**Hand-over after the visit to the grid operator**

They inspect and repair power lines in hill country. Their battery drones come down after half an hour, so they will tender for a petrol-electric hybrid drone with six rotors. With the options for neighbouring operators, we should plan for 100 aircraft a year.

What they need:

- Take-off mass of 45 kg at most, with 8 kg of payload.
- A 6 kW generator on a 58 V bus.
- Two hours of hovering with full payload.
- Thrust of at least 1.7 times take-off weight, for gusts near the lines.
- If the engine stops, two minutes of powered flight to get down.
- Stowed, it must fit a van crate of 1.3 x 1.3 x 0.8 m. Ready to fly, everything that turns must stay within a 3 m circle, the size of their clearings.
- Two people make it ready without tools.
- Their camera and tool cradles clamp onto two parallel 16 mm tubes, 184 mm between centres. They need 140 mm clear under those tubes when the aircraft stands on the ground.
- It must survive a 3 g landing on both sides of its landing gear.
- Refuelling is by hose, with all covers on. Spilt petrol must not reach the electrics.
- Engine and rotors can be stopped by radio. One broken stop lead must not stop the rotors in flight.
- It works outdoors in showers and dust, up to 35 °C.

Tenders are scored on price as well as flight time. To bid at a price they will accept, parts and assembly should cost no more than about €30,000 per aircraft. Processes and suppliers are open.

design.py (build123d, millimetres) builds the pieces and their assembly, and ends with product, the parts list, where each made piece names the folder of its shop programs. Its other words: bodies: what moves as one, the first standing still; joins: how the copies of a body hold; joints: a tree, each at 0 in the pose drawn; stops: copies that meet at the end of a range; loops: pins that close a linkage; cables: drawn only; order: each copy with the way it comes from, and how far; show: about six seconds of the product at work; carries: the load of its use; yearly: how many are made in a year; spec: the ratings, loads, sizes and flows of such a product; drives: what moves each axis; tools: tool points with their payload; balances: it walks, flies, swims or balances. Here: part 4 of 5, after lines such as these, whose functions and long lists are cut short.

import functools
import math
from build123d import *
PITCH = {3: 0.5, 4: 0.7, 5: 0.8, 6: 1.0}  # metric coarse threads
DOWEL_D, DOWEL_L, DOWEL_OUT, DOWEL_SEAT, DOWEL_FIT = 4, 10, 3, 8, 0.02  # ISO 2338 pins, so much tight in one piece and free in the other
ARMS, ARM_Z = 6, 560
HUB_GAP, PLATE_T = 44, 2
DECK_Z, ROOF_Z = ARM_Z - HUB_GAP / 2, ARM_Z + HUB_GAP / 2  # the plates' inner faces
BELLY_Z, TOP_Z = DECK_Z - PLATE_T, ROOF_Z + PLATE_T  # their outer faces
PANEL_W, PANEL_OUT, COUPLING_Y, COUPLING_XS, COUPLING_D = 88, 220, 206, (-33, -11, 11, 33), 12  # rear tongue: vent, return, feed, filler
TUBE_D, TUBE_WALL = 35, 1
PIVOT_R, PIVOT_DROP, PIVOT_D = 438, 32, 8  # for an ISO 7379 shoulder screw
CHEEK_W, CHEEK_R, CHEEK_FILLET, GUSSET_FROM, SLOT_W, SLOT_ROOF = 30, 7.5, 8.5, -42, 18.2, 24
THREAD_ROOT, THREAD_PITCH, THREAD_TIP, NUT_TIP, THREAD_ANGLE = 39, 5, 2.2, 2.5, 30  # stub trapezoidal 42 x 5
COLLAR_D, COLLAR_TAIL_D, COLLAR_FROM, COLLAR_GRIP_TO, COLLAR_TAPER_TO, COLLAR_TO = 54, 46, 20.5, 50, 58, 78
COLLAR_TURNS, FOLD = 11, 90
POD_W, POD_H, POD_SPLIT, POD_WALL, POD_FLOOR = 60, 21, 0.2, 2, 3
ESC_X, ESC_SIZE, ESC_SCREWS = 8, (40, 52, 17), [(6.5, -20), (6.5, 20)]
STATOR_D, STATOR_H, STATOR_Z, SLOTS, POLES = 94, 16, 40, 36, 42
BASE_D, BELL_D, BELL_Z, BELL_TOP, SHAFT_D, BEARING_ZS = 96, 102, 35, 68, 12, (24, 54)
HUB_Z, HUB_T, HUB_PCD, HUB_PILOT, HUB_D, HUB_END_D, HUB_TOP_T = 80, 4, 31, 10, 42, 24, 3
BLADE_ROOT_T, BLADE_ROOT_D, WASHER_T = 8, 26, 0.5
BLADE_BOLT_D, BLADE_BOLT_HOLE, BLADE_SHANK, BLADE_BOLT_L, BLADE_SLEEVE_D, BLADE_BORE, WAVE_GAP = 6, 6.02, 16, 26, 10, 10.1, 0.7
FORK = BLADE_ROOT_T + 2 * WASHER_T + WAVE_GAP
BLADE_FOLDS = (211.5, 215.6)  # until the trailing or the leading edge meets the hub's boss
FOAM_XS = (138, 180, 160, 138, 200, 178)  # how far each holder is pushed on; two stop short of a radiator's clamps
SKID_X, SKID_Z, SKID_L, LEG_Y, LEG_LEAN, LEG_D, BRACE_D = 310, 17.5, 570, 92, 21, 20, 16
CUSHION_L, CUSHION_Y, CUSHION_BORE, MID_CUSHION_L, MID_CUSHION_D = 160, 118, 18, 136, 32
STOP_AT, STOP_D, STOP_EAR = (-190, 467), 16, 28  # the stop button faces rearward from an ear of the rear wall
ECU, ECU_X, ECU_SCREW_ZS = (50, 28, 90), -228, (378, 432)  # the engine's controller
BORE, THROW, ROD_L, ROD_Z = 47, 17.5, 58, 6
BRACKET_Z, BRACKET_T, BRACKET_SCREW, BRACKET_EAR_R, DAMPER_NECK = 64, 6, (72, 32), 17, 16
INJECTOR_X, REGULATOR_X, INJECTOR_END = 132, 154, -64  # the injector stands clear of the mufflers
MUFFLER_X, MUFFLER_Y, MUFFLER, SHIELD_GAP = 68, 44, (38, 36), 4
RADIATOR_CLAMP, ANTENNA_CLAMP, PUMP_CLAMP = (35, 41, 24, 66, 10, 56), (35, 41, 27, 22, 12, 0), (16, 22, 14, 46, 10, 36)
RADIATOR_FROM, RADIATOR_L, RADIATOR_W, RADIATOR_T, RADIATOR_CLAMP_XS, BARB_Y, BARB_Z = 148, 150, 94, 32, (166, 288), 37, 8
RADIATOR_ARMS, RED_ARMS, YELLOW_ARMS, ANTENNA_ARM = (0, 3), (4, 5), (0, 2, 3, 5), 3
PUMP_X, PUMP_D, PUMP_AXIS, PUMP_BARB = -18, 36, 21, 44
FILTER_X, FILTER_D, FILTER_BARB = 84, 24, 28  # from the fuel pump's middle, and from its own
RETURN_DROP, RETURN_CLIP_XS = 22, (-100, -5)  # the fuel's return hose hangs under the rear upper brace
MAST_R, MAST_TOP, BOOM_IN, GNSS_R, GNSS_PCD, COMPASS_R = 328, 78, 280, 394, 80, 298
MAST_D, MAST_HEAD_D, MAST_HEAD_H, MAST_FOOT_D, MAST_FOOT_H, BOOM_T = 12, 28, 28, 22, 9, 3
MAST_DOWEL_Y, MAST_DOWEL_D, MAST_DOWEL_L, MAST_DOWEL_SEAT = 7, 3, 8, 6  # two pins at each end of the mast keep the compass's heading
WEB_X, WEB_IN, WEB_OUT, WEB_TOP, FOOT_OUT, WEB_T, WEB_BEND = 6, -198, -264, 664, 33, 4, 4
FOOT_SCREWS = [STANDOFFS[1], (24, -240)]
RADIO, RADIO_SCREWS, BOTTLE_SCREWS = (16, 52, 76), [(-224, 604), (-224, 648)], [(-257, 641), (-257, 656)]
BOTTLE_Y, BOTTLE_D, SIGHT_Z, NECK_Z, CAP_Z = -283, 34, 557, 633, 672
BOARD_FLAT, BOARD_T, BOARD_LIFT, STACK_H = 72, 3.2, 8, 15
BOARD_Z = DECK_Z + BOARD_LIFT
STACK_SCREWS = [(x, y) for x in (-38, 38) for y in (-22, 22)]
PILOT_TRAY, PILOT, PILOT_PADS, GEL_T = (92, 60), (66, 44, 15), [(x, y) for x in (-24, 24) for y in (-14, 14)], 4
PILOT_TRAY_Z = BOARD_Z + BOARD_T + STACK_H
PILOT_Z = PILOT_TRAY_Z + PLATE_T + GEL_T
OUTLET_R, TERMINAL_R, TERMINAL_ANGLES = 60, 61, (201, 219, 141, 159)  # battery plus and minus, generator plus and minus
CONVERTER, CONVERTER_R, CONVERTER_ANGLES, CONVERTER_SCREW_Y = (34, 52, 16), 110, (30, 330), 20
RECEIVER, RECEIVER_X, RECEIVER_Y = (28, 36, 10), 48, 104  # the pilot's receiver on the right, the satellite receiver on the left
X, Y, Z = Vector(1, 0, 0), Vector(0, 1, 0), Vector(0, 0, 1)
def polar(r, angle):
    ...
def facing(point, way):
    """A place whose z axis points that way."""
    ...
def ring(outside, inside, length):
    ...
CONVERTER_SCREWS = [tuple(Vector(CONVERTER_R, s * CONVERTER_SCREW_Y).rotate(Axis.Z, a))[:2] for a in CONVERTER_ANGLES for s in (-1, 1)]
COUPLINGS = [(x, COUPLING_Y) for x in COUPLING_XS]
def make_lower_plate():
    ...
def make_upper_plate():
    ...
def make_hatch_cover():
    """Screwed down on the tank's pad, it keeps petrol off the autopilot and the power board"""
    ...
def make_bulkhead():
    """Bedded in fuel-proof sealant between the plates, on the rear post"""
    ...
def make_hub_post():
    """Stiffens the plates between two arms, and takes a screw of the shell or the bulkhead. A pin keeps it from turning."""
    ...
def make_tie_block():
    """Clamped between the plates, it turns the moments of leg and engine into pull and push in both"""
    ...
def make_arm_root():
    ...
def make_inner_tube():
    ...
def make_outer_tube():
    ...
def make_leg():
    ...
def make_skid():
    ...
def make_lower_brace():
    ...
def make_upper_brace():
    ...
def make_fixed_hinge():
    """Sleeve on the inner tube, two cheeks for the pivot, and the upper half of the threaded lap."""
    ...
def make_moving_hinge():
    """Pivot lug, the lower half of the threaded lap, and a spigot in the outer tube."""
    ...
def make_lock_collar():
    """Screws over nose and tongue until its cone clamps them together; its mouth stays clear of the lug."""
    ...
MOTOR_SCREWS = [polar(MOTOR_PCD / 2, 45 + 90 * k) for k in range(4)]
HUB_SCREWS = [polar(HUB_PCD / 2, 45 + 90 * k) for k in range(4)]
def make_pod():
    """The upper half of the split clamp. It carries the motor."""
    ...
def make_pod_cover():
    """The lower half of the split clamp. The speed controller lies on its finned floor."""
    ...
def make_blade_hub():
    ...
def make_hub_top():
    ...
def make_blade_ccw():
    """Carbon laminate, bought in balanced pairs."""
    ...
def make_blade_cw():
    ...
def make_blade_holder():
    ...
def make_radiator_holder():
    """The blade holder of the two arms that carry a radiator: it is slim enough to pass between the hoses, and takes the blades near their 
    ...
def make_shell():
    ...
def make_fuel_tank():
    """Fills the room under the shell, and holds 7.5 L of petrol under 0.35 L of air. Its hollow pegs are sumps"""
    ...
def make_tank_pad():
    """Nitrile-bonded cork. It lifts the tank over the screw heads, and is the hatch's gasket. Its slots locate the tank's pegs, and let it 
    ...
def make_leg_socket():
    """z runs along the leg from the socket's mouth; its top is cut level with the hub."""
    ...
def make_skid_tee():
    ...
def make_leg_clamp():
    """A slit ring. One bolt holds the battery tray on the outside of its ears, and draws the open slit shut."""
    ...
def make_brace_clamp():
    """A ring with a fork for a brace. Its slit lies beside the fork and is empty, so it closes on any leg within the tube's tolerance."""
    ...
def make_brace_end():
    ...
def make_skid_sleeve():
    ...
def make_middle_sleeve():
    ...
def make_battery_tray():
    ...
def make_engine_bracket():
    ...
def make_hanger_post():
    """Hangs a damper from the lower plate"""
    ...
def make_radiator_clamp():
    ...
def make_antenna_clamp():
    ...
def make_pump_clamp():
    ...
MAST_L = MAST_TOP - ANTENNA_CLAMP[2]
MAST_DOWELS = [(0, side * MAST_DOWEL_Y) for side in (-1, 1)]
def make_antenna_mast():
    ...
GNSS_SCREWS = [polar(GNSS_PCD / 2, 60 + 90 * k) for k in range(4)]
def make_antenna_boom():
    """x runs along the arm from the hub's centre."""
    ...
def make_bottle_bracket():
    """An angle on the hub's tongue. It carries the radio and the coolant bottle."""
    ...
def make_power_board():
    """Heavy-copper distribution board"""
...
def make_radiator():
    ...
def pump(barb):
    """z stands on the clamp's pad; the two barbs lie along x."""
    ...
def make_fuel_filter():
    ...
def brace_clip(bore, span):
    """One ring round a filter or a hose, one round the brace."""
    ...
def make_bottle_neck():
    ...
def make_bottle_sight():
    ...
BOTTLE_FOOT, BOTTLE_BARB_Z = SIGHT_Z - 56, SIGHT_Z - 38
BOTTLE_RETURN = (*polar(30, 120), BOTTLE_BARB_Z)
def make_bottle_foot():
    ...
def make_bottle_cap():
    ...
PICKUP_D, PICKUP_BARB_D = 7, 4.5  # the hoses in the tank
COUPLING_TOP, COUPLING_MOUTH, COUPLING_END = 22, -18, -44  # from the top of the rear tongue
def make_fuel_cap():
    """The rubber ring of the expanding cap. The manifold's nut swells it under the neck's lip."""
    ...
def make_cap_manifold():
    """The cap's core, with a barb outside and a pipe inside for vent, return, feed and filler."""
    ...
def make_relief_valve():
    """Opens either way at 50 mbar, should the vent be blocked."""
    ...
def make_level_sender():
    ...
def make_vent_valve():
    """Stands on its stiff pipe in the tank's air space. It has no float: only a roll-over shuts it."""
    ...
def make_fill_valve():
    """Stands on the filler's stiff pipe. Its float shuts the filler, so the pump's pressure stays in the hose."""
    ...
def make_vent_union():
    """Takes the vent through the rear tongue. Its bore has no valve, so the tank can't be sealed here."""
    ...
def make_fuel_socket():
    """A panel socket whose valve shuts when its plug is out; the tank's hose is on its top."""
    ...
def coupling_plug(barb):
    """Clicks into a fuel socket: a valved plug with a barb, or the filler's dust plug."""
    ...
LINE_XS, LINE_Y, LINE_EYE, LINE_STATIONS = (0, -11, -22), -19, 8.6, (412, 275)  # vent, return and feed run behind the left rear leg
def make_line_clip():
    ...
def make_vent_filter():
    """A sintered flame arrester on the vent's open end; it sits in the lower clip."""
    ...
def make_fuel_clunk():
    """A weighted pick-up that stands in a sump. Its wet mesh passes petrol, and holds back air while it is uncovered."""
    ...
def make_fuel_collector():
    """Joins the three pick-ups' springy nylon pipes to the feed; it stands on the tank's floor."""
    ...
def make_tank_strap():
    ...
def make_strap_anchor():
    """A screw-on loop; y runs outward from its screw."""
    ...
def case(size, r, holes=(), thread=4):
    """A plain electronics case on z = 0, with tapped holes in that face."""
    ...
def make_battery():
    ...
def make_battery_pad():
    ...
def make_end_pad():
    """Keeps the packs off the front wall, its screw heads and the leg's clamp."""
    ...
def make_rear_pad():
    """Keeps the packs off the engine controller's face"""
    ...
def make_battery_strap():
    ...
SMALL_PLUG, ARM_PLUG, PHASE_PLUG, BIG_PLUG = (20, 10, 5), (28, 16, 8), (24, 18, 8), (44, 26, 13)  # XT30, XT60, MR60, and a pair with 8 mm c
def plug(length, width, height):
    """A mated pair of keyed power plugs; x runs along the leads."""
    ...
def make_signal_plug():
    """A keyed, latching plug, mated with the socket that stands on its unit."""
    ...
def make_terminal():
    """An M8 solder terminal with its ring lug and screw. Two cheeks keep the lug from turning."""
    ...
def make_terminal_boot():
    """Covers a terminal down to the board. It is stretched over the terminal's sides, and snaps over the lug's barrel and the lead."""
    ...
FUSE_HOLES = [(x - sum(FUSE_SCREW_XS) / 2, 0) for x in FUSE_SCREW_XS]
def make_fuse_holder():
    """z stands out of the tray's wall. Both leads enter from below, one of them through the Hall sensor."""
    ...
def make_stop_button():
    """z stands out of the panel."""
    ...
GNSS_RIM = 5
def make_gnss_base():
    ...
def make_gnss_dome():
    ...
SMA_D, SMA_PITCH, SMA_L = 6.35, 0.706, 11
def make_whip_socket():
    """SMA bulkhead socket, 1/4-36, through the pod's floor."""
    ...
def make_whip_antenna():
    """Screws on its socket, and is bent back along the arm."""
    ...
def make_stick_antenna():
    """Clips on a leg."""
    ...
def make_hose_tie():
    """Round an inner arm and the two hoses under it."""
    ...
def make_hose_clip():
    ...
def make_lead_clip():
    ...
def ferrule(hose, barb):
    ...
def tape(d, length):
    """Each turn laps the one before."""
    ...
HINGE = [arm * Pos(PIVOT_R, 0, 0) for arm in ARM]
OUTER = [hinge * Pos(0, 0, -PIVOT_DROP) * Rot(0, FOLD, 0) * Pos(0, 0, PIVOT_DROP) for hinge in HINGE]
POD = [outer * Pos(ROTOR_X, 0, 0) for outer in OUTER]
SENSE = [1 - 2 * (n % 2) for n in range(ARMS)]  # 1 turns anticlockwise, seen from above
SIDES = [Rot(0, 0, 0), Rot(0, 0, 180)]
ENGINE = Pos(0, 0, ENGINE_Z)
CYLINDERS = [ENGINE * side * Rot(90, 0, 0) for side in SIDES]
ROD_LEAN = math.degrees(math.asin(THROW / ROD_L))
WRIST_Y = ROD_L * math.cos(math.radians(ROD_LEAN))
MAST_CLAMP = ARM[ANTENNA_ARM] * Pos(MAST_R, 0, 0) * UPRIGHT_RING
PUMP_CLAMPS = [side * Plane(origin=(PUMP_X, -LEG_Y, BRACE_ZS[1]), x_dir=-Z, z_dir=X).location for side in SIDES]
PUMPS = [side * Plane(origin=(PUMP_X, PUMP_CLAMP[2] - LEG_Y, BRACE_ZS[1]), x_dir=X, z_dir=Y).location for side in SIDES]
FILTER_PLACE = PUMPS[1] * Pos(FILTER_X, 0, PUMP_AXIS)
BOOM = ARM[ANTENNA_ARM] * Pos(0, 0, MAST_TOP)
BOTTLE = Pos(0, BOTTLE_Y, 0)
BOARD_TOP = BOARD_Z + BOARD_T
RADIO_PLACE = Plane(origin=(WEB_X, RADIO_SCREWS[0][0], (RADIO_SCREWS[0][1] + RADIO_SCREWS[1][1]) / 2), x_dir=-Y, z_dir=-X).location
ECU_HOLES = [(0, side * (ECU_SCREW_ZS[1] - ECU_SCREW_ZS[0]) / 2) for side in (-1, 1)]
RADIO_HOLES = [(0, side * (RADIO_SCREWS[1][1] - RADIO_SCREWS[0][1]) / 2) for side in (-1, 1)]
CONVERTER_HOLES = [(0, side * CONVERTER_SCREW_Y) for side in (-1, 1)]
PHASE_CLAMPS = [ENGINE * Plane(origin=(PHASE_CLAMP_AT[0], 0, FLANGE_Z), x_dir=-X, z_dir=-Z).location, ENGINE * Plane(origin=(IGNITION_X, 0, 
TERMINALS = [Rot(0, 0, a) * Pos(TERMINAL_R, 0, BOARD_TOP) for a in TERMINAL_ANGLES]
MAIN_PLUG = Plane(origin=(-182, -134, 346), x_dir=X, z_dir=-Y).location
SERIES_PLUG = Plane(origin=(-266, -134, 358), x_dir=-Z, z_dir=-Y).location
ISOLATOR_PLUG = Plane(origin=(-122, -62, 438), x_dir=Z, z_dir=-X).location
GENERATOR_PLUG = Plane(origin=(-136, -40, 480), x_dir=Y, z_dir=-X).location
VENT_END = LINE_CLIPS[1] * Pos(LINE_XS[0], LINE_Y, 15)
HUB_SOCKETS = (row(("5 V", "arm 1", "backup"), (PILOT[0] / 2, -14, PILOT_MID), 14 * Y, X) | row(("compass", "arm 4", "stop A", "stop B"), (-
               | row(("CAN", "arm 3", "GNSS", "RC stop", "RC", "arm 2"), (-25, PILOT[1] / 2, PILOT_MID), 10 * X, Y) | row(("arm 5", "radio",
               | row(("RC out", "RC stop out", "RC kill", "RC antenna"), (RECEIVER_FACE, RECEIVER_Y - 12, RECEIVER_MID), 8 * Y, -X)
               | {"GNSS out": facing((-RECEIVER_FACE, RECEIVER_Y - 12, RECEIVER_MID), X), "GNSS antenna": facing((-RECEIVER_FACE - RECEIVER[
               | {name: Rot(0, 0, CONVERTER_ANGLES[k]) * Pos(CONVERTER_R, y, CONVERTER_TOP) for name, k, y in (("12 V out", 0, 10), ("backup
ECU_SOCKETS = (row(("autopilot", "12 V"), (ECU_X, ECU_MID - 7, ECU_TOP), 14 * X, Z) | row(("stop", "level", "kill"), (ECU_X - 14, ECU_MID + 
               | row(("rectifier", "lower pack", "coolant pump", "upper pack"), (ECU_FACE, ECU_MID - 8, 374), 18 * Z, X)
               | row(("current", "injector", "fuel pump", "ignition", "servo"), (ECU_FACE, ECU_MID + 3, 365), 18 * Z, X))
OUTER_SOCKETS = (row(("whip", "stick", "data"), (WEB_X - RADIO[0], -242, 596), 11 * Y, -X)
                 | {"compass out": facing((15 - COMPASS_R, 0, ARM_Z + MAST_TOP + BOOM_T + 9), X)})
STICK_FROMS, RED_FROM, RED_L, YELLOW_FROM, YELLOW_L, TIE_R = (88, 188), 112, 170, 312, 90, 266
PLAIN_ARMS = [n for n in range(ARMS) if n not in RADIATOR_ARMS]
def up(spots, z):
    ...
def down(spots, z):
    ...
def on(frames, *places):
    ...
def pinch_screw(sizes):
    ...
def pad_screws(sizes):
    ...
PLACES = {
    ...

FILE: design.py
    "Water jacket": CYLINDERS,
    "Head cover": CYLINDERS,
    "Spark plug": CYLINDERS,
    "Crankshaft": [ENGINE],
    "Connecting rod": [ENGINE * side * Pos(THROW, 0, s * ROD_Z) * Rot(0, 0, 90 + ROD_LEAN) for side, s in zip(SIDES, (1, -1))],
    "Piston": [ENGINE * side * Pos(0, WRIST_Y, 0) * Rot(0, 0, 90) for side in SIDES],
    "Generator stator": [ENGINE],
    "Generator rotor": [ENGINE],
    "Muffler": [ENGINE * Pos(0, y, 0) for y in (-MUFFLER_Y, MUFFLER_Y)],
    "Throttle body": [ENGINE],
    "Fuel regulator": [ENGINE],
    "Heat shield": [ENGINE, ENGINE * Rot(180, 0, 0)],
    "Throttle servo": [ENGINE],
    "Throttle valve": [ENGINE],
    "Air filter": [ENGINE],
    "Rectifier": [ENGINE],
    "Output fuse": [ENGINE],
    "Phase clamp": PHASE_CLAMPS,
    "Ignition": [ENGINE],
    "Pump clamp": PUMP_CLAMPS,
    "Pump pinch screw": on(PUMP_CLAMPS, pinch_screw(PUMP_CLAMP)),
    "Pump screw": on(PUMP_CLAMPS, *pad_screws(PUMP_CLAMP)),
    "Coolant pump": PUMPS[:1],
    "Fuel pump": PUMPS[1:],
    "Fuel filter": [FILTER_PLACE],
    "Filter clip": [FILTER_PLACE],
    "Coolant ferrule": (on(CYLINDERS, *[facing((side * HEAD_BARB_X, 0, HEAD_BARB_Y), -side * X) for side in (-1, 1)])
                        + on(PUMPS[:1], *[facing((side * PUMP_BARB, 0, PUMP_AXIS), -side * X) for side in (-1, 1)])
                        + on([BOTTLE], Pos(0, 0, BOTTLE_FOOT), facing(BOTTLE_RETURN, polar(-1, 120)))),
    "Fuel ferrule": (up(COUPLINGS[:3], DECK_Z + COUPLING_END) + on([FILTER_PLACE], *[facing((side * FILTER_BARB, 0, 0), -side * X) for side in (-1, 1)])
                     + on(PUMPS[1:], *[facing((side * PUMP_BARB, 0, PUMP_AXIS), -side * X) for side in (-1, 1)])
                     + on([ENGINE], *up([(INJECTOR_X, 0), (REGULATOR_X, 0)], INJECTOR_END)) + on([VENT_END], *down([(0, 0)], 0))),
    "Bottle bracket": [Location()],
    "Foot screw": up(FOOT_SCREWS, TOP_Z + WEB_T),
    "Foot nut": down(FOOT_SCREWS[1:], ROOF_Z),
    "Radio": [RADIO_PLACE],
    "Fin screw": [facing((WEB_X + WEB_T, y, z), X) for y, z in RADIO_SCREWS + BOTTLE_SCREWS],
    "Bottle neck": [BOTTLE],
    "Bottle sight": [BOTTLE * Pos(0, 0, SIGHT_Z)],
    "Bottle foot": [BOTTLE],
    "Bottle cap": [BOTTLE],
    "Antenna clamp": [MAST_CLAMP],
    "Antenna pinch screw": [MAST_CLAMP * pinch_screw(ANTENNA_CLAMP)],
    "Antenna mast": [BOOM * Pos(MAST_R, 0, -MAST_L)],
    "Mast dowel": on([BOOM * Pos(MAST_R, 0, 0)], *up(MAST_DOWELS, -MAST_L - DOWEL_OUT), *down(MAST_DOWELS, DOWEL_OUT)),
    "Antenna boom": [BOOM],
    "Mast screw": [BOOM * Pos(MAST_R, 0, BOOM_T)],
    "GNSS base": [BOOM * Pos(GNSS_R, 0, BOOM_T)],
    "GNSS dome": [BOOM * Pos(GNSS_R, 0, BOOM_T + 8)],
    "GNSS screw": on([BOOM * Pos(GNSS_R, 0, 0)], *up(GNSS_SCREWS, BOOM_T + GNSS_RIM)),
    "GNSS nut": on([BOOM * Pos(GNSS_R, 0, 0)], *down(GNSS_SCREWS, 0)),
    "Compass": [BOOM * Pos(COMPASS_R, 0, BOOM_T)],
    "Board standoff": up(STACK_SCREWS, DECK_Z),
    "Power board": [Pos(0, 0, BOARD_Z)],
    "Arm plug": [Rot(0, 0, 360 / ARMS * n) * Pos(OUTLET_R, 0, BOARD_TOP) for n in range(ARMS)],
    "Converter plug": [Rot(0, 0, a) * Pos(OUTLET_R, 0, BOARD_TOP) for a in CONVERTER_ANGLES],
    "Battery plug": [MAIN_PLUG, SERIES_PLUG],
    "Lead plug": [ISOLATOR_PLUG, GENERATOR_PLUG],
    "Bus terminal": TERMINALS,
    "Plus boot": TERMINALS[0::2],
    "Minus boot": TERMINALS[1::2],
    "Stack standoff": up(STACK_SCREWS, BOARD_TOP),
    "Stack screw": down(STACK_SCREWS, BELLY_Z),
    "Autopilot tray": [Pos(0, 0, PILOT_TRAY_Z)],
    "Tray screw": up(STACK_SCREWS, PILOT_TRAY_Z + PLATE_T),
    "Gel pad": up(PILOT_PADS, PILOT_TRAY_Z + PLATE_T),
    "Autopilot": [Pos(0, 0, PILOT_Z)],
    "Converter 12 V": [Rot(0, 0, CONVERTER_ANGLES[0]) * Pos(CONVERTER_R, 0, DECK_Z)],
    "Converter 5 V": [Rot(0, 0, CONVERTER_ANGLES[1]) * Pos(CONVERTER_R, 0, DECK_Z)],
    "Converter screw": down(CONVERTER_SCREWS, BELLY_Z),
    "RC receiver": [Pos(RECEIVER_X, RECEIVER_Y, DECK_Z)],
    "GNSS receiver": [Pos(-RECEIVER_X, RECEIVER_Y, DECK_Z)],
    "Hub plug": list(HUB_SOCKETS.values()),

    "Controller plug": list(ECU_SOCKETS.values()),
    "Outside plug": list(OUTER_SOCKETS.values()),
}


def copies(name, piece):
    return [place * piece for place in PLACES[name]]


if __name__ == "__main__":
    assembly = Compound(children=[
        *copies("Lower plate", make_lower_plate()),  # Lower plate
        *copies("Upper plate", make_upper_plate()),  # Upper plate
        *copies("Window cup", make_window_cup()),  # Window cup
        *copies("Hatch cover", make_hatch_cover()),  # Hatch cover
        *copies("Hatch screw", button_screw(3, 8)),  # Hatch screw
        *copies("Bulkhead", make_bulkhead()),  # Bulkhead
        *copies("Bulkhead screw", button_screw(4, 8)),  # Bulkhead screw
        *copies("Grommet", make_grommet()),  # Grommet
        *copies("Hose clip", make_hose_clip()),  # Hose clip
        *copies("Lead clip", make_lead_clip()),  # Lead clip
        *copies("Clip screw", button_screw(4, 10)),  # Clip screw
        *copies("Clip nut", locknut(4)),  # Clip nut
        *copies("Hub post", make_hub_post()),  # Hub post
        *copies("Front standoff", standoff(4, 7, HUB_GAP)),  # Front standoff
        *copies("Post dowel", dowel(DOWEL_D, DOWEL_L)),  # Post dowel
        *copies("Tie block", make_tie_block()),  # Tie block
        *copies("Lower hub screw", button_screw(4, 8)),  # Lower hub screw
        *copies("Upper hub screw", button_screw(4, 8)),  # Upper hub screw
        *copies("Arm root", make_arm_root()),  # Arm root
        *copies("Root dowel", dowel(DOWEL_D, DOWEL_L)),  # Root dowel
        *copies("Root set screw", set_screw(3, 5)),  # Root set screw
        *copies("Inner tube", make_inner_tube()),  # Inner tube
        *copies("Fixed hinge", make_fixed_hinge()),  # Fixed hinge
        *copies("Sleeve screw", button_screw(3, 5)),  # Sleeve screw
        *copies("Hinge pin", make_hinge_pin()),  # Hinge pin
        *copies("Hinge washer", ring(12, 6.4, M6_WASHER_T)),  # Hinge washer
        *copies("Hinge nut", locknut(6)),  # Hinge nut
        *copies("Moving hinge", make_moving_hinge()),  # Moving hinge
        *copies("Hinge bush", make_hinge_bush()),  # Hinge bush
        *copies("Cable guide", make_cable_guide()),  # Cable guide
        *copies("Collar seal", make_collar_seal()),  # Collar seal
        *copies("Lock collar", make_lock_collar()),  # Lock collar
        *copies("Outer tube", make_outer_tube()),  # Outer tube
        *copies("Spigot screw", set_screw(3, 5)),  # Spigot screw
        *copies("Pod", make_pod()),  # Pod
        *copies("Pod cover", make_pod_cover()),  # Pod cover
        *copies("Pod screw", cap_screw(4, 14)),  # Pod screw
        *copies("Pod set screw", set_screw(3, 5)),  # Pod set screw
        *copies("Speed controller", make_speed_controller()),  # Speed controller
        *copies("Phase plug", plug(*PHASE_PLUG)),  # Phase plug
        *copies("Pod plug", plug(*ARM_PLUG)),  # Pod plug
        *copies("Pod signal plug", make_signal_plug()),  # Pod signal plug
        *copies("Controller screw", button_screw(3, 8)),  # Controller screw
        *copies("Motor base", make_motor_base()),  # Motor base
        *copies("Motor stator", make_motor_stator()),  # Motor stator
        *copies("Motor winding", make_motor_winding()),  # Motor winding
        *copies("Motor bearing", ring(BEARING_D, SHAFT_D, BEARING_W)),  # Motor bearing
        *copies("Motor bell", make_motor_bell()),  # Motor bell
        *copies("Motor screw", cap_screw(4, 10)),  # Motor screw
        *copies("Blade hub", make_blade_hub()),  # Blade hub
        *copies("Hub top", make_hub_top()),  # Hub top
        *copies("Hub screw", cap_screw(4, 25)),  # Hub screw
        *copies("Blade CCW", make_blade_ccw()),  # Blade CCW
        *copies("Blade CW", make_blade_cw()),  # Blade CW
        *copies("Blade washer", ring(HUB_END_D - 2, BLADE_SLEEVE_D + 0.2, WASHER_T)),  # Blade washer
        *copies("Blade spring", ring(20, 10.5, WASHER_T)),  # Blade spring
        *copies("Blade sleeve", ring(BLADE_SLEEVE_D, BLADE_BOLT_D + 0.05, FORK)),  # Blade sleeve
        *copies("Blade bolt", make_blade_bolt()),  # Blade bolt
        *copies("Blade nut", locknut(6)),  # Blade nut
        *copies("Blade holder", make_blade_holder()),  # Blade holder
        *copies("Radiator holder", make_radiator_holder()),  # Radiator holder
        *copies("Red tape", tape(TUBE_D, RED_L)),  # Red tape
        *copies("Yellow tape", tape(TUBE_D, YELLOW_L)),  # Yellow tape
        *copies("Radiator", make_radiator()),  # Radiator
        *copies("Radiator clamp", make_radiator_clamp()),  # Radiator clamp
        *copies("Radiator pinch screw", cap_screw(4, 14)),  # Radiator pinch screw
        *copies("Radiator screw", cap_screw(4, 12)),  # Radiator screw
        *copies("Radiator ferrule", ferrule(HOSE_D, BARB_D)),  # Radiator ferrule
        *copies("Whip socket", make_whip_socket()),  # Whip socket
        *copies("Whip nut", standoff(SMA_D, 8, 2)),  # Whip nut
        *copies("Whip antenna", make_whip_antenna()),  # Whip antenna
        *copies("Hose tie", make_hose_tie()),  # Hose tie
        *copies("Arm tie", ring(TUBE_D + 3, TUBE_D, 4)),  # Arm tie
        *copies("Shell", make_shell()),  # Shell
        *copies("Shell screw", button_screw(4, 8)),  # Shell screw
        *copies("Tank pad", make_tank_pad()),  # Tank pad
        *copies("Fuel tank", make_fuel_tank()),  # Fuel tank
        *copies("Fuel cap", make_fuel_cap()),  # Fuel cap
        *copies("Cap manifold", make_cap_manifold()),  # Cap manifold
        *copies("Relief valve", make_relief_valve()),  # Relief valve
        *copies("Fuel clunk", make_fuel_clunk()),  # Fuel clunk
        *copies("Fuel collector", make_fuel_collector()),  # Fuel collector
        *copies("Fill valve", make_fill_valve()),  # Fill valve
        *copies("Vent valve", make_vent_valve()),  # Vent valve
        *copies("Pick-up ferrule", ferrule(PICKUP_D, PICKUP_BARB_D)),  # Pick-up ferrule
        *copies("Level sender", make_level_sender()),  # Level sender
        *copies("Tank hose ferrule", ferrule(FUEL_HOSE_D, FUEL_BARB_D)),  # Tank hose ferrule
        *copies("Vent union", make_vent_union()),  # Vent union
        *copies("Vent union nut", standoff(COUPLING_D, 14, 3)),  # Vent union nut
        *copies("Fuel socket", make_fuel_socket()),  # Fuel socket
        *copies("Fuel socket nut", standoff(COUPLING_D, 14, 3)),  # Fuel socket nut
        *copies("Fuel plug", coupling_plug(True)),  # Fuel plug
        *copies("Filler plug", coupling_plug(False)),  # Filler plug
        *copies("Line clip", make_line_clip()),  # Line clip
        *copies("Return clip", brace_clip(LINE_EYE, RETURN_DROP)),  # Return clip
        *copies("Vent filter", make_vent_filter()),  # Vent filter
        *copies("Tank strap", make_tank_strap()),  # Tank strap
        *copies("Strap anchor", make_strap_anchor()),  # Strap anchor
        *copies("Anchor screw", button_screw(4, 10)),  # Anchor screw
        *copies("Anchor nut", locknut(4)),  # Anchor nut
        *copies("Leg socket", make_leg_socket()),  # Leg socket
        *copies("Socket screw", button_screw(5, 60)),  # Socket screw
        *copies("Socket bolt", button_screw(4, 35)),  # Socket bolt
        *copies("Socket nut", locknut(4)),  # Socket nut
        *copies("Leg", make_leg()),  # Leg
        *copies("Skid tee", make_skid_tee()),  # Skid tee
        *copies("Tee bolt", button_screw(4, 30)),  # Tee bolt
        *copies("Tee nut", locknut(4)),  # Tee nut
        *copies("Tee screw", cap_screw(4, 12)),  # Tee screw
        *copies("Skid", make_skid()),  # Skid
        *copies("Skid sleeve", make_skid_sleeve()),  # Skid sleeve
        *copies("Middle sleeve", make_middle_sleeve()),  # Middle sleeve
        *copies("Skid plug", make_skid_plug()),  # Skid plug
        *copies("Green tape", tape(MID_CUSHION_D, 32)),  # Green tape
        *copies("Skid tie", ring(2 * SKID_Z + 1, 2 * SKID_Z - 1, 4)),  # Skid tie
        *copies("Leg clamp", make_leg_clamp()),  # Leg clamp
        *copies("Brace clamp", make_brace_clamp()),  # Brace clamp
        *copies("Brace pinch screw", cap_screw(4, 14)),  # Brace pinch screw
        *copies("Brace bolt", button_screw(4, 20)),  # Brace bolt
        *copies("Brace nut", locknut(4)),  # Brace nut
        *copies("Brace end", make_brace_end()),  # Brace end
        *copies("Lower brace", make_lower_brace()),  # Lower brace
        *copies("Upper brace", make_upper_brace()),  # Upper brace
        *copies("Stick antenna", make_stick_antenna()),  # Stick antenna
        *copies("Battery tray", make_battery_tray()),  # Battery tray
        *copies("Tray bolt", button_screw(4, 25)),  # Tray bolt
        *copies("Tray nut", locknut(4)),  # Tray nut
        *copies("Battery pad", make_battery_pad()),  # Battery pad
        *copies("End pad", make_end_pad()),  # End pad
        *copies("Rear pad", make_rear_pad()),  # Rear pad
        *copies("Battery", make_battery()),  # Battery
        *copies("Battery strap", make_battery_strap()),  # Battery strap
        *copies("Fuse holder", make_fuse_holder()),  # Fuse holder
        *copies("Fuse holder screw", button_screw(4, 8)),  # Fuse holder screw
        *copies("Engine controller", case((ECU[0], ECU[2], ECU[1]), 4, ECU_HOLES)),  # Engine controller
        *copies("Engine controller screw", button_screw(4, 8)),  # Engine controller screw
        *copies("Stop button", make_stop_button()),  # Stop button
        *copies("Stop button nut", standoff(STOP_D, 19, 3)),  # Stop button nut
        *copies("Hanger post", make_hanger_post()),  # Hanger post
        *copies("Hanger screw", button_screw(6, 60)),  # Hanger screw
        *copies("Damper", make_damper()),  # Damper
        *copies("Damper washer", ring(18, 6.4, M6_WASHER_T)),  # Damper washer
        *copies("Damper bolt", cap_screw(6, 40)),  # Damper bolt
        *copies("Engine bracket", make_engine_bracket()),  # Engine bracket
        *copies("Bracket screw", cap_screw(6, 16)),  # Bracket screw
        *copies("Crankcase", make_crankcase()),  # Crankcase
        *copies("Main bearing", ring(MAIN_BEARING[0], JOURNAL_D, MAIN_BEARING[1])),  # Main bearing
        *copies("Water jacket", make_water_jacket()),  # Water jacket
        *copies("Head cover", make_head_cover()),  # Head cover
        *copies("Spark plug", make_spark_plug()),  # Spark plug
        *copies("Crankshaft", make_crankshaft()),  # Crankshaft
        *copies("Connecting rod", make_connecting_rod()),  # Connecting rod
        *copies("Piston", make_piston()),  # Piston
        *copies("Generator stator", make_generator_stator()),  # Generator stator
        *copies("Generator rotor", make_generator_rotor()),  # Generator rotor
        *copies("Muffler", make_muffler()),  # Muffler
        *copies("Throttle body", make_throttle_body()),  # Throttle body
        *copies("Fuel regulator", make_fuel_regulator()),  # Fuel regulator
        *copies("Heat shield", make_heat_shield()),  # Heat shield
        *copies("Throttle servo", make_throttle_servo()),  # Throttle servo
        *copies("Throttle valve", make_throttle_valve()),  # Throttle valve
        *copies("Air filter", make_air_filter()),  # Air filter
        *copies("Rectifier", make_rectifier()),  # Rectifier
        *copies("Output fuse", make_output_fuse()),  # Output fuse
        *copies("Phase clamp", make_phase_clamp()),  # Phase clamp
        *copies("Ignition", make_ignition()),  # Ignition
        *copies("Pump clamp", make_pump_clamp()),  # Pump clamp
        *copies("Pump pinch screw", cap_screw(4, 14)),  # Pump pinch screw
        *copies("Pump screw", cap_screw(4, 12)),  # Pump screw
        *copies("Coolant pump", pump(BARB_D)),  # Coolant pump
        *copies("Fuel pump", pump(FUEL_BARB_D)),  # Fuel pump
        *copies("Fuel filter", make_fuel_filter()),  # Fuel filter
        *copies("Filter clip", brace_clip(FILTER_D, PUMP_AXIS + PUMP_CLAMP[2])),  # Filter clip
        *copies("Coolant ferrule", ferrule(HOSE_D, BARB_D)),  # Coolant ferrule
        *copies("Fuel ferrule", ferrule(FUEL_HOSE_D, FUEL_BARB_D)),  # Fuel ferrule
        *copies("Bottle bracket", make_bottle_bracket()),  # Bottle bracket
        *copies("Foot screw", button_screw(4, 12)),  # Foot screw
        *copies("Foot nut", locknut(4)),  # Foot nut
        *copies("Radio", case((RADIO[1], RADIO[2], RADIO[0]), 3, RADIO_HOLES)),  # Radio
        *copies("Fin screw", button_screw(4, 10)),  # Fin screw
        *copies("Bottle neck", make_bottle_neck()),  # Bottle neck
        *copies("Bottle sight", make_bottle_sight()),  # Bottle sight
        *copies("Bottle foot", make_bottle_foot()),  # Bottle foot
        *copies("Bottle cap", make_bottle_cap()),  # Bottle cap
        *copies("Antenna clamp", make_antenna_clamp()),  # Antenna clamp
        *copies("Antenna pinch screw", cap_screw(4, 14)),  # Antenna pinch screw
        *copies("Antenna mast", make_antenna_mast()),  # Antenna mast
        *copies("Mast dowel", dowel(MAST_DOWEL_D, MAST_DOWEL_L)),  # Mast dowel
        *copies("Antenna boom", make_antenna_boom()),  # Antenna boom
        *copies("Mast screw", cap_screw(5, 60)),  # Mast screw
        *copies("GNSS base", make_gnss_base()),  # GNSS base
        *copies("GNSS dome", make_gnss_dome()),  # GNSS dome
        *copies("GNSS screw", button_screw(3, 12)),  # GNSS screw
        *copies("GNSS nut", locknut(3)),  # GNSS nut
        *copies("Compass", case((30, 32, 22), 2)),  # Compass
        *copies("Board standoff", standoff(3, 5.5, BOARD_LIFT)),  # Board standoff
        *copies("Power board", make_power_board()),  # Power board
        *copies("Arm plug", plug(*ARM_PLUG)),  # Arm plug
        *copies("Converter plug", plug(*SMALL_PLUG)),  # Converter plug
        *copies("Battery plug", plug(*BIG_PLUG)),  # Battery plug
        *copies("Lead plug", plug(*BIG_PLUG)),  # Lead plug
        *copies("Bus terminal", make_terminal()),  # Bus terminal
        *copies("Plus boot", make_terminal_boot()),  # Plus boot
        *copies("Minus boot", make_terminal_boot()),  # Minus boot
        *copies("Stack standoff", make_stack_standoff()),  # Stack standoff
        *copies("Stack screw", button_screw(3, 5)),  # Stack screw
        *copies("Autopilot tray", make_autopilot_tray()),  # Autopilot tray
        *copies("Tray screw", button_screw(3, 6)),  # Tray screw
        *copies("Gel pad", case((12, 12, GEL_T), 2)),  # Gel pad
        *copies("Autopilot", case(PILOT, 4)),  # Autopilot
        *copies("Converter 12 V", case(CONVERTER, 3, CONVERTER_HOLES, 3)),  # Converter 12 V
        *copies("Converter 5 V", case(CONVERTER, 3, CONVERTER_HOLES, 3)),  # Converter 5 V
        *copies("Converter screw", button_screw(3, 8)),  # Converter screw
        *copies("RC receiver", case(RECEIVER, 2)),  # RC receiver
        *copies("GNSS receiver", case(RECEIVER, 2)),  # GNSS receiver
        *copies("Hub plug", make_signal_plug()),  # Hub plug
        *copies("Controller plug", make_signal_plug()),  # Controller plug
        *copies("Outside plug", make_signal_plug()),  # Outside plug
    ])

# ---------------------------------------------------------------- pieces
AL6061, AL7075, AL5052 = "aluminium 6061-T6", "aluminium 7075-T6", "aluminium 5052-H32"
ANODISED, CARBON, BLACK = "#1c1c21 anodised", "#232329 anodised", "#17171b plastic"
MOTOR = "outrunner motor 9416, 100 rpm/V, 58 V 3000 W, 36 slots 42 poles, sealed bearings"
GENSET = "hybrid generator 58 V 6000 W: 124 cm3 water-cooled two-stroke twin, injected, with fuel regulator, throttle servo, clamped phase leads, 150 A output fuse and a 1.5 kW starter inverter that is its active rectifier"
BLADE_SOLD = "carbon fibre folding propeller blade, 32 x 11 inch, {}, with steel root bush, 4500 rpm, from a balanced pair"
ESC = "sensorless speed controller 100 V 80 A, potted, with enable input and MR60 phase plug"
CAP = "expanding fuel cap, 50 mm, with four ports and a two-way 50 mbar relief valve"
UNION = "bulkhead union for 5 mm hose, open bore, M12 x 1 with nut"
BOOT = "insulating boot for an M8 terminal, {}"
COUPLING = "dry-break fuel coupling for 5 mm hose, FKM seals: panel socket M12 x 1, nut and latching plug"
STOP = "latching emergency stop button, 16 mm, three changeover contacts 24 V 3 A"
SIGNAL = "keyed latching signal plug with socket, 7 mm"
FILLER = "coolant filler bottle with 1.1 bar cap"
GNSS = "GNSS antenna, active, 5 V 0.2 W, TNC"
FERRULE = "crimp ferrule for 10 mm hose"
FINE_PITCH = {SMA_D: SMA_PITCH, COUPLING_D: 1, STOP_D: 1}


def made(name, material, finish, **more):
    return {name: {"folder": name.lower().replace(" ", "_"), "material": material, "finish": finish, **more}}


def unit(name, sold_as, material, finish, grams, **more):
    return {name: {"bought": sold_as, "material": material, "finish": finish, "grams": grams, **more}}


def standard(sold_as, *names, finish="blackened steel"):
    return {name: {"bought": sold_as, "finish": finish} for name in names}


def thread(size, start, way, length, male=False):
    return {"male": male, "d": size, "pitch": (PITCH | FINE_PITCH)[size], "from": list(Vector(start)), "to": list(Vector(start) + way * length)}


def threads(size, spots, z, way, length):
    return [thread(size, (x, y, z), way, length) for x, y in spots]


pieces = {
    **made("Lower plate", AL7075, CARBON), **made("Upper plate", AL7075, CARBON), **made("Hub post", AL6061, ANODISED), **made("Tie block", AL6061, ANODISED),
    **made("Arm root", AL6061, ANODISED), **made("Inner tube", "carbon fibre", "#2a2a31 plastic"), **made("Outer tube", "carbon fibre", "#2a2a31 plastic"),
    **made("Fixed hinge", AL7075, ANODISED), **made("Moving hinge", AL7075, ANODISED), **made("Lock collar", AL6061, ANODISED),
    **made("Pod", AL6061, ANODISED), **made("Pod cover", AL6061, ANODISED), **made("Blade hub", AL7075, ANODISED), **made("Hub top", AL7075, ANODISED),
    **made("Blade holder", "foam", "#2478d2 foam"), **made("Radiator holder", "foam", "#2478d2 foam"),
    **made("Shell", "ASA", "#f1eee8 plastic"), **made("Fuel tank", "HDPE", "#e6e2d2 plastic"), **made("Tank pad", "cork", "cork"),
    **made("Hatch cover", AL5052, ANODISED), **made("Bulkhead", AL5052, ANODISED), **made("Brace clamp", AL6061, ANODISED),
    **made("Leg socket", AL6061, ANODISED), **made("Skid tee", AL6061, ANODISED), **made("Leg clamp", AL6061, ANODISED), **made("Brace end", AL6061, ANODISED),
    **made("Leg", AL7075, CARBON), **made("Skid", AL7075, CARBON), **made("Lower brace", AL7075, CARBON), **made("Upper brace", AL7075, CARBON),
    **made("Skid sleeve", "foam", "#2b2829 foam"), **made("Middle sleeve", "foam", "#2b2829 foam"),
    **made("Battery tray", AL5052, ANODISED), **made("Bottle bracket", AL5052, ANODISED), **made("Engine bracket", AL7075, ANODISED), **made("Hanger post", AL6061, ANODISED),
    **made("Radiator clamp", AL6061, ANODISED), **made("Antenna clamp", AL6061, ANODISED), **made("Pump clamp", AL6061, ANODISED),
    **made("Antenna mast", AL6061, ANODISED), **made("Antenna boom", AL7075, CARBON), **made("Autopilot tray", AL7075, CARBON), **made("Power board", "FR4", "green"),

    **unit("Blade CCW", BLADE_SOLD.format("anticlockwise"), "carbon fibre", "#2a2a31 plastic", 85), **unit("Blade CW", BLADE_SOLD.format("clockwise"), "carbon fibre", "#2a2a31 plastic", 85),
    **unit("Motor base", MOTOR, "aluminium", ANODISED, 120, threads=threads(4, MOTOR_SCREWS, POD_H, Z, 9)),
    **unit("Motor stator", MOTOR, "steel", "steel", 190), **unit("Motor winding", MOTOR, "copper", "copper", 120), **unit("Motor bearing", MOTOR, "steel", "steel", 10),
    **unit("Motor bell", MOTOR, "steel", ANODISED, 230, threads=threads(4, HUB_SCREWS, HUB_Z, -Z, 11)),
    **unit("Speed controller", ESC, "aluminium", BLACK, 85, threads=threads(3, ESC_SCREWS, ESC_Z, Z, 7)), **unit("Phase plug", ESC, "PA6", "#f0c020 plastic", 8),
    **unit("Crankcase", GENSET, "aluminium", "#3a342e paint", 1350, threads=threads(6, [(a * BRACKET_SCREW[0], b * BRACKET_SCREW[1]) for a in (-1, 1) for b in (-1, 1)], BRACKET_Z, -Z, 10)),
    **unit("Main bearing", GENSET, "steel", "steel", 40), **unit("Water jacket", GENSET, "aluminium", "#6b5232 anodised", 260), **unit("Head cover", GENSET, "aluminium", "#f0f0ee paint", 90),
    **unit("Spark plug", GENSET, "steel", "brass", 25), **unit("Crankshaft", GENSET, "steel", "steel", 700), **unit("Connecting rod", GENSET, "steel", "steel", 55),
    **unit("Piston", GENSET, "aluminium", "aluminium", 70), **unit("Generator stator", GENSET, "copper", "copper", 1200), **unit("Generator rotor", GENSET, "steel", ANODISED, 780),
    **unit("Muffler", GENSET, "stainless steel", "#5a4632 paint", 140), **unit("Throttle body", GENSET, "aluminium", "aluminium", 120), **unit("Throttle servo", GENSET, "aluminium", BLACK, 40),
    **unit("Throttle valve", GENSET, "brass", "brass", 12), **unit("Air filter", GENSET, "paper", "#8c1c1c plastic", 90), **unit("Rectifier", GENSET, "aluminium", ANODISED, 650),
    **unit("Ignition", GENSET, "aluminium", BLACK, 280), **unit("Fuel regulator", GENSET, "aluminium", "aluminium", 40), **unit("Heat shield", GENSET, "stainless steel", "stainless steel", 35),
    **unit("Output fuse", GENSET, "PA6", BLACK, 30), **unit("Phase clamp", GENSET, "rubber", "black rubber", 15),
    **unit("Engine controller", "generator system controller 12 V 5 W, CAN and PWM, with stop loop, pack current, cell and thermistor inputs", "aluminium", BLACK, 160, threads=threads(4, ECU_HOLES, 0, Z, 8)),
    **unit("Damper", "silicone vibration mount 26 x 26 with sleeve, M6", "silicone", "black rubber", 14),
    **unit("Radiator", "brazed radiator 150 x 94 x 32", "aluminium", "#131318 paint", 290,
           threads=threads(4, [(x, s * RADIATOR_CLAMP[5] / 2) for x in RADIATOR_CLAMP_XS for s in (-1, 1)], RADIATOR_CLAMP[2], Z, 8)),
    **unit("Radiator ferrule", FERRULE, "stainless steel", "stainless steel", 3), **unit("Coolant ferrule", FERRULE, "stainless steel", "stainless steel", 3),
    **unit("Fuel ferrule", "crimp ferrule for 5 mm hose", "stainless steel", "stainless steel", 1), **unit("Tank hose ferrule", "crimp ferrule for 5 mm hose", "stainless steel", "stainless steel", 1),
    **unit("Line clip", "clip for three 8 mm hoses on a 20 mm tube", "PA6", BLACK, 3), **unit("Return clip", "twin tube clip 16 and 8 mm", "PA6", BLACK, 2), **unit("Hose clip", "P-clip 13 mm", "PA6", BLACK, 2),
    **unit("Lead clip", "P-clip 6 mm", "PA6", BLACK, 1), **unit("Window cup", "rubber blanking cup for a 45 mm hole", "rubber NBR", "black rubber", 5),
    **unit("Coolant pump", "coolant pump 12 V 15 W", "PPS", BLACK, 130, threads=threads(4, [(0, s * PUMP_CLAMP[5] / 2) for s in (-1, 1)], 0, Z, 8)),
    **unit("Fuel pump", "fuel pump 12 V 15 W, 3 bar", "aluminium", ANODISED, 150, threads=threads(4, [(0, s * PUMP_CLAMP[5] / 2) for s in (-1, 1)], 0, Z, 8)),
    **unit("Fuel filter", "inline fuel filter", "PA6", "#d8d2b0 plastic", 12), **unit("Filter clip", "twin tube clip 16 and 24 mm", "PA6", BLACK, 3),
    **unit("Bottle neck", FILLER, "aluminium", ANODISED, 55, threads=[thread(4, (WEB_X, y - BOTTLE_Y, z), -X, 8) for y, z in BOTTLE_SCREWS]),
    **unit("Bottle sight", FILLER, "PPSU", "#d6e65a plastic", 18), **unit("Bottle foot", FILLER, "aluminium", ANODISED, 45), **unit("Bottle cap", FILLER, "stainless steel", "chrome", 45),
    **unit("Fuel cap", CAP, "rubber NBR", "black rubber", 10), **unit("Cap manifold", CAP, "aluminium", "aluminium", 70), **unit("Relief valve", CAP, "brass", "brass", 6),
    **unit("Fuel clunk", "weighted pick-up with a self-closing 30 micron mesh, 4.5 mm barb", "brass", "brass", 18), **unit("Pick-up ferrule", "crimp ferrule for 4 mm hose", "stainless steel", "stainless steel", 0.6),
    **unit("Fuel collector", "four-way hose connector, 4.5 mm barbs", "acetal (POM)", "white plastic", 4), **unit("Fill valve", "float fill-stop valve, 3 bar, 4.5 mm barb", "acetal (POM)", "white plastic", 7),
    **unit("Vent union", UNION, "aluminium", "aluminium", 10, threads=[thread(COUPLING_D, (0, 0, 0), -Z, 11, True)]),
    **unit("Vent union nut", UNION, "aluminium", "aluminium", 1, threads=[thread(COUPLING_D, (0, 0, 0), Z, 3)]),
    **unit("Vent valve", "roll-over vent valve, open when upright, 4.5 mm barb", "acetal (POM)", "white plastic", 4), **unit("Vent filter", "sintered vent flame arrester, 5 mm barb", "brass", "brass", 5),
    **unit("Level sender", "capacitive fuel level sender 12 V 0.1 W, 7 mm stem", "aluminium", "aluminium", 25),
    **unit("Fuel socket", COUPLING, "aluminium", "aluminium", 9, threads=[thread(COUPLING_D, (0, 0, 0), -Z, 11, True)]),
    **unit("Fuel socket nut", COUPLING, "aluminium", "aluminium", 1, threads=[thread(COUPLING_D, (0, 0, 0), Z, 3)]),
    **unit("Fuel plug", COUPLING, "aluminium", "aluminium", 7), **unit("Filler plug", COUPLING, "aluminium", "#c81e32 anodised", 6),
    **unit("Tank strap", "hook-and-loop strap 20 mm", "fabric", "black fabric", 14), **unit("Strap anchor", "screw-on strap loop for 20 mm webbing", "stainless steel", "stainless steel", 4),
    **unit("Battery", "lithium polymer battery 7S 25.9 V 6 Ah 60 C with protection, balance lead and thermistor", "plastic", "#c4c4c2 plastic", 1000),
    **unit("Fuse holder", "covered holder with a bolt-down fuse 80 V 250 A and a Hall current sensor 400 A", "PA6", BLACK, 53, threads=threads(4, FUSE_HOLES, 0, Z, 8)),
    **unit("Stop button", STOP, "PA6", "#d01c34 plastic", 18, threads=[thread(STOP_D, (0, 0, 0), -Z, 10, True)]), **unit("Stop button nut", STOP, "brass", "chrome", 2, threads=[thread(STOP_D, (0, 0, 0), Z, 3)]),
    **unit("RC receiver", "radio control receiver 2.4 GHz, 5 V 0.5 W, with two switch outputs", "plastic", BLACK, 14), **unit("GNSS receiver", "GNSS receiver 5 V 1 W", "aluminium", BLACK, 20),
    **unit("Hub plug", SIGNAL, "PA6", BLACK, 1), **unit("Controller plug", SIGNAL, "PA6", BLACK, 1), **unit("Outside plug", SIGNAL, "PA6", BLACK, 1), **unit("Pod signal plug", SIGNAL, "PA6", BLACK, 1),
    **unit("Battery strap", "hook-and-loop strap 50 mm", "fabric", "#15151d fabric", 18),
    **unit("Autopilot", "autopilot 5 V 3 W, three inertial units, with a 12 V backup input and a two-channel stop gate on its motor outputs", "aluminium", "#c85a1e anodised", 75),
    **unit("Gel pad", "self-adhesive gel damper 12 x 12 x 4", "silicone", "blue rubber", 1),
    **unit("Converter 12 V", "DC-DC converter 100 V to 12 V 120 W, fused", "aluminium", "aluminium", 60, threads=threads(3, CONVERTER_HOLES, 0, Z, 8)),
    **unit("Converter 5 V", "DC-DC converter 100 V to 5 V 30 W, fused", "aluminium", "aluminium", 50, threads=threads(3, CONVERTER_HOLES, 0, Z, 8)),
    **unit("Radio", "data and command radio 5 V 4 W", "aluminium", "#1a1d28 anodised", 95, threads=threads(4, RADIO_HOLES, 0, Z, 8)),
    **unit("GNSS base", GNSS, "aluminium", "#d9a441 anodised", 90), **unit("GNSS dome", GNSS, "ASA", "#f4efe4 plastic", 40),
    **unit("Compass", "compass module 5 V 0.1 W", "plastic", "#77787a plastic", 20),
    **unit("Whip antenna", "whip antenna 900 MHz, SMA", "TPU", BLACK, 18, threads=[thread(SMA_D, (0, 0, -3), -Z, 6)]),
    **unit("Whip socket", "SMA bulkhead socket", "brass", "brass", 3, threads=[thread(SMA_D, (0, 0, POD_FLOOR), -Z, SMA_L, True)]),
    **unit("Whip nut", "SMA bulkhead nut 1/4-36", "brass", "brass", 0.4, threads=[thread(SMA_D, (0, 0, 0), Z, 2)]),
    **unit("Stick antenna", "clip-on dipole antenna 2.4 GHz", "plastic", "#e0303a plastic", 10),
    **unit("Arm plug", "XT60PW socket with XT60 plug, 30 A, 60 A peak", "PA6", "#f0c020 plastic", 9), **unit("Converter plug", "XT30PW socket with XT30 plug, 15 A, 30 A peak", "PA6", "#f0c020 plastic", 3),
    **unit("Pod plug", "XT60 plug pair, 30 A, 60 A peak", "PA6", "#f0c020 plastic", 8),
    **unit("Battery plug", "keyed plug pair, 8 mm contacts, 200 A, 350 A peak", "PA6", "#d01c34 plastic", 40), **unit("Lead plug", "keyed anti-spark plug pair, 8 mm contacts, 200 A, 350 A peak", "PA6", "#f0c020 plastic", 40),
    **unit("Bus terminal", "M8 solder terminal, 25 pins, 250 A, 350 A peak, with anti-rotation cheeks and ring lug", "brass", "brass", 20),
    **unit("Plus boot", BOOT.format("red"), "silicone", "#d8243a rubber", 3), **unit("Minus boot", BOOT.format("black"), "silicone", "black rubber", 3),
    **unit("Hinge pin", "ISO 7379 shoulder screw 8 x 30, M6", "steel", "steel", 19, threads=[thread(6, (0, 0, -CHEEK_W), -Z, PIN_THREAD, True)]),
    **unit("Hinge bush", "flanged PTFE-lined steel bush 8 x 10 x 7.5", "steel", "steel", 2),
    **unit("Cable guide", "rubber cable bush 20 x 25 x 10", "rubber NBR", "black rubber", 3),
    **unit("Blade sleeve", "ground spacer sleeve 6 x 10 x 9.7", "stainless steel", "stainless steel", 4),
    **unit("Blade bolt", "close-tolerance propeller bolt M6 x 26, 16 mm shank, 12.9", "steel", "blackened steel", 8, threads=[thread(BLADE_BOLT_D, (0, 0, -BLADE_SHANK), -Z, BLADE_BOLT_L - BLADE_SHANK, True)]),
    **unit("Blade washer", "PTFE washer 10.2 x 22 x 0.5", "PTFE", "white plastic", 0.4),
    **unit("Skid plug", "rubber tube plug 20 mm", "rubber NBR", "black rubber", 4),
    **unit("Grommet", "cable grommet for a 44 mm hole in 2 mm sheet", "rubber NBR", "black rubber", 3),
    **unit("Battery pad", "self-adhesive anti-slip pad 2 mm", "silicone", "black rubber", 22), **unit("End pad", "self-adhesive rubber pad 8 mm", "silicone", "black rubber", 18),
    **unit("Rear pad", "self-adhesive rubber pad 2 mm", "silicone", "black rubber", 8),
    **unit("Front standoff", "hexagon standoff M4 x 44", "aluminium", "#c81e32 anodised", 4, threads=[thread(4, (0, 0, 0), Z, HUB_GAP)]),
    **unit("Stack standoff", "hexagon standoff M3 x 15, male and female", "aluminium", "aluminium", 1,
           threads=[thread(3, (0, 0, STACK_H), -Z, STACK_THREAD), thread(3, (0, 0, 0), -Z, STUD_L, True)]),
    **unit("Board standoff", "hexagon standoff M3 x 8", "aluminium", "aluminium", 0.5, threads=[thread(3, (0, 0, 0), Z, BOARD_LIFT)]),
    **unit("Damper washer", "ISO 7093 large washer M6", "steel", "steel", 3),
    **unit("Shell screw", "nylon button screw M4 x 8", "PA6", "#f1eee8 plastic", 0.2, threads=[thread(4, (0, 0, 0), -Z, 8, True)]),
    **unit("Red tape", "grip tape, red", "rubber", "#c81830 rubber", 10), **unit("Yellow tape", "grip tape, yellow", "rubber", "#e8cc3c rubber", 6),
    **unit("Green tape", "grip tape, green", "rubber", "#109070 rubber", 2),
    **unit("Hose tie", "cable tie 4 x 200", "PA6", "white plastic", 1), **unit("Arm tie", "cable tie 4 x 150", "PA6", "white plastic", 1), **unit("Skid tie", "cable tie 4 x 150", "PA6", "white plastic", 1),

    # Steel screws in tapped holes get medium threadlocker; their nuts have nylon inserts
    **standard("ORING 36x2", "Collar seal", finish="black rubber"), **standard("ISO7089 M6", "Hinge washer"), **standard("DIN137 M10", "Blade spring"),
    **standard("ISO2338 4x10", "Root dowel", "Post dowel", finish="steel"), **standard("ISO2338 3x8", "Mast dowel", finish="steel"),
    **standard("ISO7380 M3x5", "Sleeve screw", "Stack screw", finish="stainless steel"), **standard("ISO7380 M3x6", "Tray screw"),
    **standard("ISO7380 M3x8", "Controller screw", "Converter screw", "Hatch screw"), **standard("ISO7380 M3x12", "GNSS screw"), **standard("ISO10511 M3", "GNSS nut"),
    **standard("ISO7380 M4x8", "Lower hub screw", "Upper hub screw", "Engine controller screw", "Fuse holder screw", "Bulkhead screw"),
    **standard("ISO7380 M4x10", "Fin screw", "Clip screw", "Anchor screw"), **standard("ISO7380 M4x12", "Foot screw"),
    **standard("ISO7380 M4x20", "Brace bolt"), **standard("ISO7380 M4x25", "Tray bolt"), **standard("ISO7380 M4x30", "Tee bolt"), **standard("ISO7380 M4x35", "Socket bolt"),
    **standard("ISO7380 M5x60", "Socket screw"), **standard("ISO7380 M6x60", "Hanger screw"),
    **standard("ISO4762 M4x10", "Motor screw"), **standard("ISO4762 M4x14", "Pod screw", "Radiator pinch screw", "Pump pinch screw", "Antenna pinch screw", "Brace pinch screw"),
    **standard("ISO4762 M4x25", "Hub screw", finish="stainless steel"),
    **standard("ISO4762 M4x12", "Radiator screw", "Tee screw", "Pump screw"),
    **standard("ISO4762 M5x60", "Mast screw"), **standard("ISO4762 M6x16", "Bracket screw"), **standard("ISO4762 M6x40", "Damper bolt"),
    **standard("ISO4026 M3x5", "Root set screw", "Pod set screw", "Spigot screw"),
    **standard("ISO10511 M4", "Socket nut", "Tee nut", "Brace nut", "Tray nut", "Foot nut", "Clip nut", "Anchor nut"), **standard("ISO7040 M6", "Hinge nut", "Blade nut"),
}


# ---------------------------------------------------------------- bodies, joins and joints
def each(name, share=0, of=1):
    """The copies of a piece, or one of its equal shares (those of one arm or one leg)."""
    count = len(PLACES[name]) // of
    return [f"{name}-{share * count + k + 1}" for k in range(count)]


def place_of(copy):
    name, _, number = copy.rpartition("-")
    return PLACES[name][int(number) - 1]

def point(frame, *xyz):
    return [round(v, 3) for v in (frame * Pos(*xyz)).position]


def way(frame, local):
    return [round(v, 6) for v in ((frame * Pos(local)).position - frame.position).normalized()]


def of_arm(n, *names):
    """Arm n's copies of these pieces; some pieces sit on a few arms only."""
    some = {"Red tape": RED_ARMS, "Yellow tape": YELLOW_ARMS, "Blade holder": PLAIN_ARMS, "Blade CCW": (0, 2, 4), "Blade CW": (1, 3, 5)}
    found = []
    for name in names:
        arms = some.get(name, RADIATOR_ARMS if name.startswith(("Radiator", "Hose tie")) else (ANTENNA_ARM,) if name.startswith(("Whip", "Antenna")) else range(ARMS))
        found += each(name, list(arms).index(n), len(arms)) if n in arms else []
    return found


def blades(n):
    return of_arm(n, "Blade CCW", "Blade CW")


def holder(n):
    return of_arm(n, "Blade holder", "Radiator holder")[0]


def holder_lift(n):
    """How far a foam holder slides until it is off the blades' tips."""
    return FOAM_XS[n] - COLLAR_TO


MOTOR_FIXED = ("Motor base", "Motor stator", "Motor winding", "Motor bearing")
GENSET_PARTS = [copy for name, piece in pieces.items() if piece.get("bought") == GENSET for copy in each(name)]
bodies, joins, joints, stops, drives = {"frame": ["Lower plate-1"]}, [], [], [], []
for n in range(ARMS):
    k = n + 1
    outer, rotor, fold, lock, foam = f"outer arm {k}", f"rotor {k}", f"fold {k}", f"lock {k}", f"holder {k}"
    spread = {fold: FOLD, f"{foam}.slide": holder_lift(n), f"{foam}.turn": 180}
    bodies[outer] = of_arm(n, "Moving hinge", "Hinge bush", "Cable guide", "Outer tube", "Spigot screw", "Pod", "Pod cover", "Pod screw", "Pod set screw", "Speed controller",
                           "Controller screw", *MOTOR_FIXED, "Motor screw", "Red tape", "Yellow tape", "Radiator", "Radiator clamp", "Radiator pinch screw", "Radiator screw", "Radiator ferrule",
                           "Phase plug", "Pod plug", "Pod signal plug", "Whip socket", "Whip nut", "Whip antenna")
    bodies[f"collar {k}"] = of_arm(n, "Lock collar", "Collar seal")
    bodies[rotor] = of_arm(n, "Motor bell", "Blade hub", "Hub top", "Hub screw", "Blade washer", "Blade spring", "Blade sleeve", "Blade bolt", "Blade nut")
    bodies[f"holder {k}"] = [holder(n)]
    joins += [[f"Inner tube-{k}", f"Arm root-{k}", "glue"], [f"Inner tube-{k}", f"Fixed hinge-{k}", "glue"], [f"Outer tube-{k}", f"Moving hinge-{k}", "glue"],
              [f"Pod cover-{k}", f"Outer tube-{k}", "clamp"], [f"Arm plug-{k}", "Power board-1", "solder"], [f"Cable guide-{k}", f"Moving hinge-{k}", "glue"]]
    joins += [[bush, f"Moving hinge-{k}", "press"] for bush in of_arm(n, "Hinge bush")]
    joins += [[pin, f"Arm root-{k}", "press"] for pin in of_arm(n, "Root dowel")]
    joins += [[band, f"Outer tube-{k}", "glue"] for band in of_arm(n, "Red tape", "Yellow tape")]  # self-adhesive
    joins += [[clamp, f"Outer tube-{k}", "clamp"] for clamp in of_arm(n, "Radiator clamp")]
    joins += [[end, of_arm(n, "Radiator")[0], "crimp"] for end in of_arm(n, "Radiator ferrule")]
    joins += [[tie, f"Inner tube-{k}", "tie"] for tie in of_arm(n, "Hose tie")]
    joints += [
        {"name": fold, "type": "hinge", "on": "frame", "moves": outer, "at": point(HINGE[n], 0, 0, -PIVOT_DROP), "axis": way(HINGE[n], -Y), "range": [0, FOLD],
         "after": {lock: 360 * COLLAR_TURNS}, "holds_by": [f"Lock collar-{k}", f"Fixed hinge-{k}"]},
        # The collar leaves its thread after five turns, and slides the rest of the way
        {"name": lock, "type": "screw", "on": outer, "moves": f"collar {k}", "at": point(OUTER[n], COLLAR_FROM, 0, 0), "axis": way(OUTER[n], X), "pitch": THREAD_PITCH,
         "range": [0, 360 * COLLAR_TURNS], "comes_out": True, "holds_by": [f"Collar seal-{k}", f"Moving hinge-{k}"]},
        # On the two arms with a radiator, hoses bar this turn: there it stands for pulling the holder off and clipping it on again from below
        {"name": foam, "type": "turn-slide", "on": outer, "moves": foam, "at": point(OUTER[n], FOAM_XS[n], 0, 0), "axis": way(OUTER[n], -X),
         "range": {"slide": [0, holder_lift(n)], "turn": [0, 180]}, "comes_out": True, "holds_by": [holder(n), (of_arm(n, "Red tape") + [f"Outer tube-{k}"])[0]],
         "after": {f"{foam}.slide": holder_lift(n)}},
        {"name": rotor, "type": "hinge", "on": outer, "moves": rotor, "at": point(POD[n], 0, 0, STATOR_Z), "axis": way(POD[n], SENSE[n] * Z), "after": spread},
    ]
    for blade, letter, side, washer, end in zip(blades(n), "ab", (1, -1), of_arm(n, "Blade washer")[2:], BLADE_FOLDS[::SENSE[n]]):
        bodies[f"blade {k}{letter}"] = [blade]
        joints.append({"name": f"blade {k}{letter}", "type": "hinge", "on": rotor, "moves": f"blade {k}{letter}", "at": point(place_of(blade), 0, 0, 0), "axis": way(POD[n], -side * Z),
                       "range": [0, end], "holds_by": [washer, blade], "after": spread})
        stops.append({"joint": f"blade {k}{letter}", "at": end, "between": [blade, f"Blade hub-{k}"]})
    stops += [{"joint": fold, "at": end, "between": [f"Moving hinge-{k}", f"Fixed hinge-{k}"]} for end in (0, FOLD)]
    drives.append({"joint": rotor, "by": [f"Motor stator-{k}", f"Motor bell-{k}"], "rated": 3, "peak": 6, "speed": 3600 * 6})

bodies |= {"crank": ["Crankshaft-1", "Generator rotor-1"], "throttle": ["Throttle valve-1"]}
